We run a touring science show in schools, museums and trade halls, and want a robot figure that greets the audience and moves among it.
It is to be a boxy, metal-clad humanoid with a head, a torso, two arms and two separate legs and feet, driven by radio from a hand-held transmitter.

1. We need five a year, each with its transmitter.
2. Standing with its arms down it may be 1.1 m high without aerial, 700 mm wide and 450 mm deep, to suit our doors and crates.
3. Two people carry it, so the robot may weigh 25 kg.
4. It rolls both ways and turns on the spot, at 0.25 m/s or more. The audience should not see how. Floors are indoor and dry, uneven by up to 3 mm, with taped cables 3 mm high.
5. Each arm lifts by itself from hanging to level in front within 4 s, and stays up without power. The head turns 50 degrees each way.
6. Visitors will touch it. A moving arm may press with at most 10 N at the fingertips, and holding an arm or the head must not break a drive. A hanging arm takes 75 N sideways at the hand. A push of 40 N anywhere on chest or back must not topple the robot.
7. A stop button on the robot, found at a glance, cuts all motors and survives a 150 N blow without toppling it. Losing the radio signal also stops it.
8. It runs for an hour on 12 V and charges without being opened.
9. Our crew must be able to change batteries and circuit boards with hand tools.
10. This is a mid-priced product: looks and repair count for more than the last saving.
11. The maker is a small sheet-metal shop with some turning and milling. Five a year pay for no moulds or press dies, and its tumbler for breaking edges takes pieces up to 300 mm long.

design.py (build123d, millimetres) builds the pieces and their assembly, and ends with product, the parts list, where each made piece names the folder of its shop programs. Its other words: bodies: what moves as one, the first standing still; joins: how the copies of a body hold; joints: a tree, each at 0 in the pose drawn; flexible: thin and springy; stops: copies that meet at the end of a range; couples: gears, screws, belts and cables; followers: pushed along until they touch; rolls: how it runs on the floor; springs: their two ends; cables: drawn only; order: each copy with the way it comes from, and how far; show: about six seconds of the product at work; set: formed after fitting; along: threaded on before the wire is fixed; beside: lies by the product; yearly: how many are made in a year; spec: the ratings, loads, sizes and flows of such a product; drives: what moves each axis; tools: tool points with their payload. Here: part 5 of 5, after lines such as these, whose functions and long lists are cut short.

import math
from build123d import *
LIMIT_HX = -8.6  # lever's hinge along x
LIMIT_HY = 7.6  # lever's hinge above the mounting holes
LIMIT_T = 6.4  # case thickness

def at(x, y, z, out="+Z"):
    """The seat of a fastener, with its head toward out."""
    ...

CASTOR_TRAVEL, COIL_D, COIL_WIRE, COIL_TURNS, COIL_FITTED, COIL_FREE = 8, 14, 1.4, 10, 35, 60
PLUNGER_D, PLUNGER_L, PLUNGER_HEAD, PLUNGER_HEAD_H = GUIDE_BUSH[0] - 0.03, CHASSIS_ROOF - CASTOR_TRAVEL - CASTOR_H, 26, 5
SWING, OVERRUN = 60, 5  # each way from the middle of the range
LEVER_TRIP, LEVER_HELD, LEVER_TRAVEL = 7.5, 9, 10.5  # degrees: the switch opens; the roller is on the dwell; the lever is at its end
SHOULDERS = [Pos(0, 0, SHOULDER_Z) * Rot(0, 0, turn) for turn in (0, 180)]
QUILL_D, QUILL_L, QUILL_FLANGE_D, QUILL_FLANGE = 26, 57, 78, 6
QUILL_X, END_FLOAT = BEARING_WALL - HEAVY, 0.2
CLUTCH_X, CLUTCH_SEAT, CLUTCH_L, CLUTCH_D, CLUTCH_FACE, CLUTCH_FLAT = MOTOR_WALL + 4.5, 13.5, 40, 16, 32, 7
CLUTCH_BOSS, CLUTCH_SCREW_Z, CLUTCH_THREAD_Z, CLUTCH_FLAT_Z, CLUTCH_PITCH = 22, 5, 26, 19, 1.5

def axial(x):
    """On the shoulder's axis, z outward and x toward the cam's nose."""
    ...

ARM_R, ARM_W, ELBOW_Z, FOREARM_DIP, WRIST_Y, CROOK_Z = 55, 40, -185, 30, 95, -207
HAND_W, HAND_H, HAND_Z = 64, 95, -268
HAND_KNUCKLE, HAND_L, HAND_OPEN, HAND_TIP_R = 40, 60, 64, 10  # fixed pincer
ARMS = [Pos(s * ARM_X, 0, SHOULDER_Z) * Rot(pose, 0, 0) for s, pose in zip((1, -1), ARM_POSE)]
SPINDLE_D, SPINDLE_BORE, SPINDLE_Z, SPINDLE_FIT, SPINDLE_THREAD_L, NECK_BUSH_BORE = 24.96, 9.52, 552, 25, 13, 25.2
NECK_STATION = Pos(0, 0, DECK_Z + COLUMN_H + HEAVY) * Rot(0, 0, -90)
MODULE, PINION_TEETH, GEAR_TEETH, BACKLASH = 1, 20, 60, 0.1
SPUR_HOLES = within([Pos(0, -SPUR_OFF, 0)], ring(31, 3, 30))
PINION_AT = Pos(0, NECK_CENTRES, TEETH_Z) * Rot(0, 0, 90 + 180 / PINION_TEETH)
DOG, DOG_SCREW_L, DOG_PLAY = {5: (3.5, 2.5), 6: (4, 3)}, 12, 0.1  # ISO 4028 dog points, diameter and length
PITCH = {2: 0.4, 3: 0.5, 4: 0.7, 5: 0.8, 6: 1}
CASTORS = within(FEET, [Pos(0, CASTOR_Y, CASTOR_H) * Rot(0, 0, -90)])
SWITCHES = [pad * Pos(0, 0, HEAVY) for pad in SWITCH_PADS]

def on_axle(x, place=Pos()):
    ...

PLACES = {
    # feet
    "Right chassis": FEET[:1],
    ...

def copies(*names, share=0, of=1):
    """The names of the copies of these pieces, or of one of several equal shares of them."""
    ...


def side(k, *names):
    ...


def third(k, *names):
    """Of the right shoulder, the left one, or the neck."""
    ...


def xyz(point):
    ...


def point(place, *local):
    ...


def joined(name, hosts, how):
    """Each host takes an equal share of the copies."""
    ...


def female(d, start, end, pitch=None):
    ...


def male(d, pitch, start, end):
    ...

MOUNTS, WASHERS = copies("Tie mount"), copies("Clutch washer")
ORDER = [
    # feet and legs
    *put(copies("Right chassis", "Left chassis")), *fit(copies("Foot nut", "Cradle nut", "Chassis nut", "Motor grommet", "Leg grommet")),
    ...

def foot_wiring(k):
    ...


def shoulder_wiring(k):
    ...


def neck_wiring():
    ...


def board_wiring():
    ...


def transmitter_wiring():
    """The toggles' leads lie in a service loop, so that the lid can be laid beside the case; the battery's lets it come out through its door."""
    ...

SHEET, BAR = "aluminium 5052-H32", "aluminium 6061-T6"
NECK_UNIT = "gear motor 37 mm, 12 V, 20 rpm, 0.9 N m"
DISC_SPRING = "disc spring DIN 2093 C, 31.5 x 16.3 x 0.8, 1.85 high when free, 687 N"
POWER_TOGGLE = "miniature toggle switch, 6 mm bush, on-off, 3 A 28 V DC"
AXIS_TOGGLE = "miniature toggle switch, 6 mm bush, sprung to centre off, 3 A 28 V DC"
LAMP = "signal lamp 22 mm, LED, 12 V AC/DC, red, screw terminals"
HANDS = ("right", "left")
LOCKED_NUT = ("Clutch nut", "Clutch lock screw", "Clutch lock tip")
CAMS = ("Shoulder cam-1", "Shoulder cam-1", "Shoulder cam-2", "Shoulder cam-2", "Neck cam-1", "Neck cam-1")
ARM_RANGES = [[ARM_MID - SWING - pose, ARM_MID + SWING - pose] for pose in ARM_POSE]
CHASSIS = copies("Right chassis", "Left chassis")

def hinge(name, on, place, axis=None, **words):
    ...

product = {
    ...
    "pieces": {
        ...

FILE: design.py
        "Switch plate": {"folder": "switch_plate", "material": SHEET, "finish": "aluminium"},
        "Thrust washer": {"folder": "thrust_washer", "material": "stainless steel 304", "finish": "stainless steel"},
        "Neck cam": {"folder": "neck_cam", "material": BAR, "finish": "aluminium"},
        "Neck cam screw": {"bought": "set screw with dog point ISO 4028 M5 x 12", "material": "steel, 45H", "finish": "blackened steel", "grams": 1.2, "threads": [male(5, PITCH[5], DOG[5][1], DOG_SCREW_L)]},
        "Neck stop pin": {"bought": "hardened dowel pin 6 m6 x 16, steel, ISO 8734", "material": "hardened steel", "finish": "steel", "grams": 3.5},
        "Spindle": {"folder": "spindle", "material": BAR, "finish": "aluminium", "threads": [male(CLUTCH_D, CLUTCH_PITCH, 0, SPINDLE_THREAD_L)]},
        "Neck gear": {"folder": "neck_gear", "material": "acetal (POM)", "finish": "white plastic"},
        "Neck disc spring": {"bought": DISC_SPRING, "material": "spring steel", "finish": "blackened steel", "grams": 3.6},
        "Neck pinion": {"folder": "neck_pinion", "material": "brass C360", "finish": "brass"},
        "Pinion set screw": {"bought": "ISO4026 M3x5"},
        "Neck motor": {"bought": NECK_UNIT, "material": "steel", "finish": "zinc steel", "grams": 163, "threads": [female(3, hole.position, hole.position - (0, 0, 3.8)) for hole in SPUR_HOLES]},
        "Neck motor shaft": {"bought": NECK_UNIT, "material": "steel", "finish": "steel", "grams": 6},
        "Neck capacitor": {"bought": "ceramic disc capacitor 100 nF 50 V", "material": "ceramic", "finish": "#c8873a plastic", "grams": 0.2},
        "Neck motor washer": {"bought": "ISO7089 M3"},
        "Neck motor screw": {"bought": "ISO7380 M3x5", "finish": "zinc steel"},
        "Upper head rim": {"folder": "upper_head_rim", "material": SHEET, "finish": "brushed aluminium"},
        "Lower head rim": {"folder": "lower_head_rim", "material": SHEET, "finish": "brushed aluminium"},
        "Head back": {"folder": "head_back", "material": SHEET, "finish": "brushed aluminium"},
        "Face panel": {"folder": "face_panel", "material": SHEET, "finish": "brushed aluminium"},
        "Head floor": {"folder": "head_floor", "material": SHEET, "finish": "aluminium"},
        "Head rivet": {"bought": "blind rivet ISO 15977 3.2 x 6 AlA/St", "material": "aluminium AlMg3.5", "finish": "aluminium", "grams": 0.3, "set": True},
        "Floor rivet": {"bought": "blind rivet ISO 15977 3.2 x 6 AlA/St", "material": "aluminium AlMg3.5", "finish": "aluminium", "grams": 0.3, "set": True},
        "Face screw": {"bought": "ISO7380 M4x6", "finish": "zinc steel"},
        "Face nut": {"bought": "self-clinching nut M4, knurled clinch ring, shank 0.76 for sheet from 0.8", "material": "steel", "finish": "zinc steel", "grams": 0.7, "threads": [female(4, (0, 0, 2), (0, 0, -0.76))]},
        "Head hub": {"folder": "head_hub", "material": BAR, "finish": "aluminium"},
        "Head hub screw": {"bought": "ISO7380 M4x10", "finish": "zinc steel"},
        "Head set screw": {"bought": "set screw with dog point ISO 4028 M6 x 12", "material": "steel, 45H", "finish": "blackened steel", "grams": 1.7, "threads": [male(6, PITCH[6], DOG[6][1], DOG_SCREW_L)]},
        "Ear": {"folder": "ear", "material": SHEET, "finish": "brushed aluminium"},
        "Ear pillar": {"bought": "hexagon standoff M4 x 15, female-female, 7 across flats, brass", "material": "brass", "finish": "brass", "grams": 4.18, "threads": [female(4, (0, 0, 0), (0, 0, 7.5)), female(4, (0, 0, 15), (0, 0, 7.5))]},
        "Ear screw": {"bought": "ISO7380 M4x6", "finish": "zinc steel"},
        "Eye lamp": {"bought": LAMP, "material": "PA6", "finish": "black plastic", "grams": 11.3, "threads": [male(22, 1.5, -27.3, 0)]},
        "Eye lens": {"bought": LAMP, "material": "PC", "finish": "red plastic", "grams": 3.6},
        "Eye terminals": {"bought": LAMP, "material": "zinc steel", "finish": "zinc steel", "grams": 2.4},
        "Eye nut": {"bought": LAMP, "material": "PA6", "finish": "black plastic", "grams": 2, "threads": [female(22, (0, 0, -2), (0, 0, -7), 1.5)]},
        "Aerial bush": {"folder": "aerial_bush", "material": "acetal (POM)", "finish": "black plastic"},
        "Aerial washer": {"folder": "aerial_washer", "material": "acetal (POM)", "finish": "black plastic"},
        "Aerial": {"bought": "telescopic whip aerial, 5 mm, 250 mm pulled out, M3 stud", "material": "brass", "finish": "chrome", "grams": 6, "threads": [male(3, 0.5, -8, 0)]},
        "Aerial nut": {"bought": "ISO4032 M3"},
        "Tie mount": {"bought": "self-adhesive mount 19 x 19 with cable tie 2.5 x 100, nylon", "material": "PA66", "finish": "white plastic", "grams": 1.2},
        "Transmitter case": {"folder": "transmitter_case", "material": "PETG", "finish": "#4a2e1c plastic"},
        "Transmitter lid": {"folder": "transmitter_lid", "material": "PETG", "finish": "#4a2e1c plastic"},
        "Battery door": {"folder": "battery_door", "material": "PETG", "finish": "#4a2e1c plastic"},
        "Door insert": {"bought": "INSERT M3x5"},
        "Door screw": {"bought": "ISO7380 M3x8", "finish": "zinc steel"},
        "Transmitter plate": {"folder": "transmitter_plate", "material": SHEET, "finish": "brushed aluminium"},
        "Lid screw": {"bought": "TAPPING 2.9x13"},
        "Encoder board": {"folder": "encoder_board", "material": "FR4", "finish": "green plastic"},
        "Encoder screw": {"bought": "TAPPING 2.9x9.5"},
        "Block battery": {"bought": "alkaline block battery 9 V 0.55 Ah, 6LR61, with snap connector", "material": "steel", "finish": "black paint", "grams": 47},
        "Power toggle": {"bought": POWER_TOGGLE, "material": "brass", "finish": "nickel", "grams": 4, "threads": [male(6, 0.75, 0.5, 9)]},
        "Power lever": {"bought": POWER_TOGGLE, "material": "brass", "finish": "chrome", "grams": 0.5},
        "Axis toggle": {"bought": AXIS_TOGGLE, "material": "brass", "finish": "nickel", "grams": 4, "threads": [male(6, 0.75, 0.5, 9)]},

        "Axis lever": {"bought": AXIS_TOGGLE, "material": "brass", "finish": "chrome", "grams": 0.5},
        "Toggle nut": {"bought": "panel nut M6 x 0.75, 8 across flats", "material": "brass", "finish": "nickel", "grams": 0.4, "threads": [female(6, (0, 0, 0), (0, 0, 1.8), 0.75)]},
        "Transmitter aerial": {"bought": "telescopic whip aerial, 6 mm, 620 mm pulled out, M3 stud", "material": "brass", "finish": "chrome", "grams": 14, "threads": [male(3, 0.5, -8, 0)]},
        "Stud washer": {"bought": "ISO7089 M3"},
    },
    "bodies": {
        "frame": CHASSIS,
        **{f"{hand} wheel": side(k, "Axle", "Wheel key", "Wheel circlip", "Wheel centre", "Tyre", "Bearing inner ring", "Coupling axle hub", "Coupling disc", "Coupling motor hub",
                                 "Axle set screw", "Motor set screw", "Wheel motor shaft") for k, hand in enumerate(HANDS)},
        **{f"{hand} plunger": side(k, "Castor plunger", "Castor stem") for k, hand in enumerate(HANDS)},
        **{f"{hand} castor": side(k, "Castor hood") for k, hand in enumerate(HANDS)},
        **{f"castor wheel {k + 1}": [wheel] for k, wheel in enumerate(copies("Castor wheel"))},
        **{f"{hand} arm": side(k, "Shoulder shaft", "Shoulder motor shaft", "Clutch hub", "Clutch set screw", "Clutch lining", "Clutch plate", "Disc spring", "Shoulder cam", "Shoulder cam pin", "Drive pin",
                               "Arm plate", "Arm cover", "Arm rim", "Wrist", "Shoulder drum", "Hand", "Hand rivet", "Arm hub", "Arm cap", "Arm hub screw", "Arm key", "Arm screw")
           + [WASHERS[k]] + third(k, *LOCKED_NUT) for k, hand in enumerate(HANDS)},
        "head": copies("Spindle", "Neck gear", "Neck disc spring", "Neck cam", "Neck cam screw", "Neck stop pin", "Neck felt", "Upper head rim", "Lower head rim", "Head back", "Face panel",
                       "Head floor", "Head rivet", "Floor rivet", "Face screw", "Face nut", "Head hub", "Head hub screw", "Head set screw", "Ear", "Ear pillar", "Ear screw", "Eye lamp",
                       "Eye lens", "Eye terminals", "Eye nut", "Aerial bush", "Aerial washer", "Aerial") + ["Aerial nut-1"] + MOUNTS[6:] + WASHERS[2:] + third(2, *LOCKED_NUT),
        "neck pinion": copies("Neck pinion", "Pinion set screw", "Neck motor shaft"),
        **{f"limit lever {k + 1}": [lever] for k, lever in enumerate(copies("Limit switch lever"))},
    },
    "joins": [
        *joined("Chassis nut", CHASSIS, "press"), *joined("Foot nut", CHASSIS, "press"), *joined("Cradle nut", CHASSIS, "press"), *joined("Tie nut", 2 * copies("Foot tie"), "press"),
        *joined("Strap nut", copies("Battery tray"), "press"), *joined("Hip nut", copies("Hip cleat"), "press"),
        *joined("Panel top nut", ["Upper back skin-1"], "press"), ["Panel standoff-1", "Back skin-1", "press"], *joined("Panel low nut", ["Hip plate-1"], "press"), *joined("Hatch nut", ["Front skin-1"], "press"),
        *joined("Face nut", ["Face panel-1"], "press"), *joined("Board standoff", ["Board tray-1"], "press"), *joined("Door insert", ["Transmitter case-1"], "press"),
        *joined("Motor bracket nut", copies("Motor bracket"), "press"), *joined("Bearing bracket nut", copies("Bearing bracket"), "press"), *joined("Stop plate nut", ["Stop plate-1"], "press"),
        # press fits and spring pins; the neck's acetal bushes are also shut in by clutch washer and thrust washer
        *joined("Bearing inner ring", copies("Axle"), "press"), *joined("Bearing outer ring", copies("Bearing housing"), "press"),
        *joined("Bronze bush", copies("Shoulder housing"), "press"), *joined("Neck bush", ["Neck housing-1"], "press"),
        *joined("Drive pin", copies("Shoulder cam"), "press"), ["Neck stop pin-1", "Neck cam-1", "press"],
        *joined("Shoulder cam pin", copies("Shoulder cam"), "press"), *joined("Shoulder cam pin", copies("Shoulder shaft"), "press"),
        *joined("Guide bush", copies("Castor guide"), "press"), *joined("Castor stem", copies("Castor plunger"), "press"),  # the stem holds by its grip ring
        *joined("Link grommet", CHASSIS, "snap"), *joined("Motor grommet", CHASSIS, "snap"), *joined("Leg grommet", CHASSIS, "snap"), *joined("Deck grommet", ["Shoulder deck-1"], "snap"),
        ["Stop grommet-1", "Stop plate-1", "snap"],
        *joined("Hand rivet", copies("Wrist"), "stake"), *joined("Hand rivet", copies("Hand"), "stake"),
        *joined("Heel cap", copies("Right foot cover", "Left foot cover"), "glue"), *joined("Battery pad", copies("Battery tray"), "glue"),
        *joined("Shoulder felt", copies("Right side skin", "Left side skin"), "glue"), ["Neck felt-1", "Lower head rim-1", "glue"],
        ["Seam strip-1", "Back skin-1", "glue"], ["Seam strip-1", "Upper back skin-1", "glue"],
        ["Disc-1", "Raised panel-1", "glue"], ["Socket plate-1", "Back skin-1", "glue"], ["Transmitter plate-1", "Transmitter case-1", "glue"],
        # adhesive foam tape, not drawn
        ["Receiver-1", "Board tray-1", "glue"], *joined("Battery fuse", copies("Battery strap"), "glue"),
        *joined("Tie mount", ["Foot cleat-1", "Foot cleat-3", "Right side skin-1", "Left side skin-1", "Board tray-1", "Board tray-1", "Upper head rim-1"], "glue"),
        *joined("Wheel capacitor", copies("Wheel motor tags"), "solder"), *joined("Shoulder capacitor", copies("Shoulder motor tags"), "solder"), ["Neck capacitor-1", "Neck motor-1", "solder"],
        # Set screws, aerial nuts and the screws of motors, hubs, housings and feet go in with medium threadlocker, which is not listed
        # TIG seams, dressed flush; each arm is welded shut all round
        *joined("Arm rim", copies("Arm plate"), "weld"), *joined("Wrist", copies("Arm plate"), "weld"), *joined("Wrist", copies("Arm rim"), "weld"),
        *joined("Arm rim", copies("Arm cover"), "weld"), *joined("Wrist", copies("Arm cover"), "weld"), *joined("Shoulder drum", copies("Arm cover"), "weld"), ["Neck sleeve-1", "Roof-1", "weld"],
    ],
    # The limit switches end the ranges of arms and head, each set to open 0.4 before its roller is up on the dwell; a hardened pin meets the end of its slot 5 degrees further on.
    "joints": [
        *[hinge(f"{hand} wheel", "frame", axle, [-1, 0, 0]) for hand, axle in zip(HANDS, on_axle(0))],
        *[{"name": f"{hand} plunger", "type": "slide", "on": "frame", "moves": f"{hand} plunger", "at": xyz(point(castor, 0, 0, PLUNGER_L / 2)), "axis": [0, 0, 1],
           "range": [0, CASTOR_TRAVEL]} for hand, castor in zip(HANDS, CASTORS)],
        *[hinge(f"{hand} castor", f"{hand} plunger", castor) for hand, castor in zip(HANDS, CASTORS)],
        *[hinge(f"castor wheel {k + 1}", f"{HANDS[k // 2]} castor", hub, [-1, 0, 0]) for k, hub in enumerate(PLACES["Castor wheel"])],
        *[hinge(f"{hand} arm", "frame", frame * axial(QUILL_X + QUILL_L / 2), [1, 0, 0], range=swing) for hand, frame, swing in zip(HANDS, SHOULDERS, ARM_RANGES)],
        hinge("head", "frame", NECK_STATION, range=[-SWING, SWING]),
        hinge("neck pinion", "frame", PINION_AT),
        *[hinge(f"limit lever {k + 1}", "frame", switch * at(LIMIT_HX, LIMIT_HY, LIMIT_T / 2, "-Z"), range=[0, LEVER_TRAVEL]) for k, switch in enumerate(SWITCHES)],
    ],
    "stops": [{"joint": f"{hand} plunger", "at": end, "between": [f"Castor plunger-{k + 1}", stop]}
              for k, hand in enumerate(HANDS) for end, stop in ((0, f"Castor guide-{k + 1}"), (CASTOR_TRAVEL, CHASSIS[k]))],
    "springs": [{"copy": f"Castor spring-{k + 1}", "from": [f"{hand} plunger", xyz(seat.position)], "to": ["frame", xyz(point(seat, 0, 0, COIL_FITTED))]}
                for k, (hand, seat) in enumerate(zip(HANDS, PLACES["Castor spring"]))],
    "couples": [{"follows": "neck pinion", "drive": "head", "ratio": -GEAR_TEETH / PINION_TEETH, "between": ["Neck pinion-1", "Neck gear-1"]}],
    "followers": [{"joint": f"limit lever {k + 1}", "between": [f"Limit switch lever-{k + 1}", cam], "toward": -1} for k, cam in enumerate(CAMS)],
    "drives": [
        # "brake" is the self-locking worm
        *[{"joint": f"{hand} wheel", "by": side(k, "Wheel gearbox", "Wheel motor shaft"), "rated": 1.5, "peak": 3, "speed": 360, "brake": True} for k, hand in enumerate(HANDS)],
        # pulsed to half speed; the clutch slips at 2 N m: over three times what the level arm asks, and under the motor's 3.5
        *[{"joint": f"{hand} arm", "by": side(k, "Shoulder gearbox", "Shoulder motor shaft"), "rated": 2, "peak": 2, "speed": 30, "brake": True} for k, hand in enumerate(HANDS)],
        # 3 to 1 behind the gear motor; the clutch slips at 3.5 N m, over the current limit's 3 and under the 6 N m at the head that the motor's own gears bear
        {"joint": "head", "by": copies("Neck motor", "Neck motor shaft"), "rated": 2, "peak": 3, "speed": 30, "brake": False},
    ],
    "tools": [{"on": f"Hand-{k + 1}", "at": xyz(point(arm, 0, WRIST_Y + HAND_KNUCKLE, HAND_Z)), "payload_kg": 0} for k, arm in enumerate(ARMS)],
    "rolls": {"along": [0, 1, 0], "wheels": [[f"{hand} wheel", f"Tyre-{k + 1}"] for k, hand in enumerate(HANDS)] + [[f"castor wheel {k + 1}", wheel] for k, wheel in enumerate(copies("Castor wheel"))]},
    "beside": copies("Transmitter case"),
    # Rails: 12 V from two 6 V 4.5 Ah batteries in series (blue link in the tie), each with a 25 A fuse, through 2.5 mm2 leads, the 25 A hip plugs, the 20 A main fuse and the 20 A main switch.
    #   12 V motors, 18.8 A with all five stalled: behind two 30 A stop relays in series; wheel driver 15 A fuse and XT30 plugs, joint driver 5 A fuse.
    #   12 V logic: 1 A fuse; relay coils 150 mA, eye lamps 40 mA, and the 5 V regulator (40 mA: processor and receiver).
    #   Transmitter: 9 V block, 50 mA, on a two-pin plug; its power toggle joins its lower tag to its common (lever up), and is on the outer pins of a three-pin plug, so that the two can't be swapped.
    # Wheel motors (2.2 A, 7 A stalled): a bridge each on the wheel driver, 1.5 mm2 leads through leg and hip plug; a resettable 3 A fuse each rests a jammed motor after some seconds.
    # Shoulder and neck motors (1.2 and 0.6 A, limited to 2 and 0.8 A): a bridge each on the joint driver, 0.5 mm2 leads through the deck's grommets.
    # Six limit switches (closed until pressed): controller inputs, a twin lead each. Eye lamps and aerial: through the spindle. Receiver: a flat cable with five channels, 5 V and ground.
    # Stop button: in series with both relays' coils and with the resistor that charges the drivers' capacitors before the relays close.
    #   The controller reads the button and both contacts: it stays off after a stop until the main switch is cycled, won't start on a welded contact, and drops the relays when the radio signal is lost.
    # Charge socket: behind the main fuse.
    # A flat cable is drawn as one line (three cores to each lever), and the cables' own end plugs and insulated push-on terminals are left out
    "cables": foot_wiring(0) + foot_wiring(1) + shoulder_wiring(0) + shoulder_wiring(1) + neck_wiring() + board_wiring() + transmitter_wiring(),
    "order": ORDER,
    "show": [
        {"light": True, "seconds": 0.2},
        {"move": {"roll": 300, "head": 35, "right arm": 35}, "seconds": 1.2},
        {"move": {"head": -22, "right arm": 90, "left arm": 55}, "seconds": 1.9},
        {"move": {"head": 0, "right arm": 0, "left arm": 0, "roll": 0}, "seconds": 3},
    ],
    "spec": {"grams": 21500, "volts": 12, "run_hours": 1,
             # a blow on the stop button; a sideways push on one hand and a pull on the other, as hard as the tyres hold; a push of a fifth of the weight on chest or back
             "loads": [{"on": "Stop button head-1", "newtons": 150, "way": [0, 0, -1]}, {"on": "Hand-1", "newtons": 75, "way": [-1, 0, 0]}, {"on": "Hand-2", "newtons": 75, "way": [-1, 0, 0]},
                       {"on": "Front skin-1", "newtons": 40, "way": [0, -1, 0]}, {"on": "Back skin-1", "newtons": 40, "way": [0, 1, 0]}]},
}
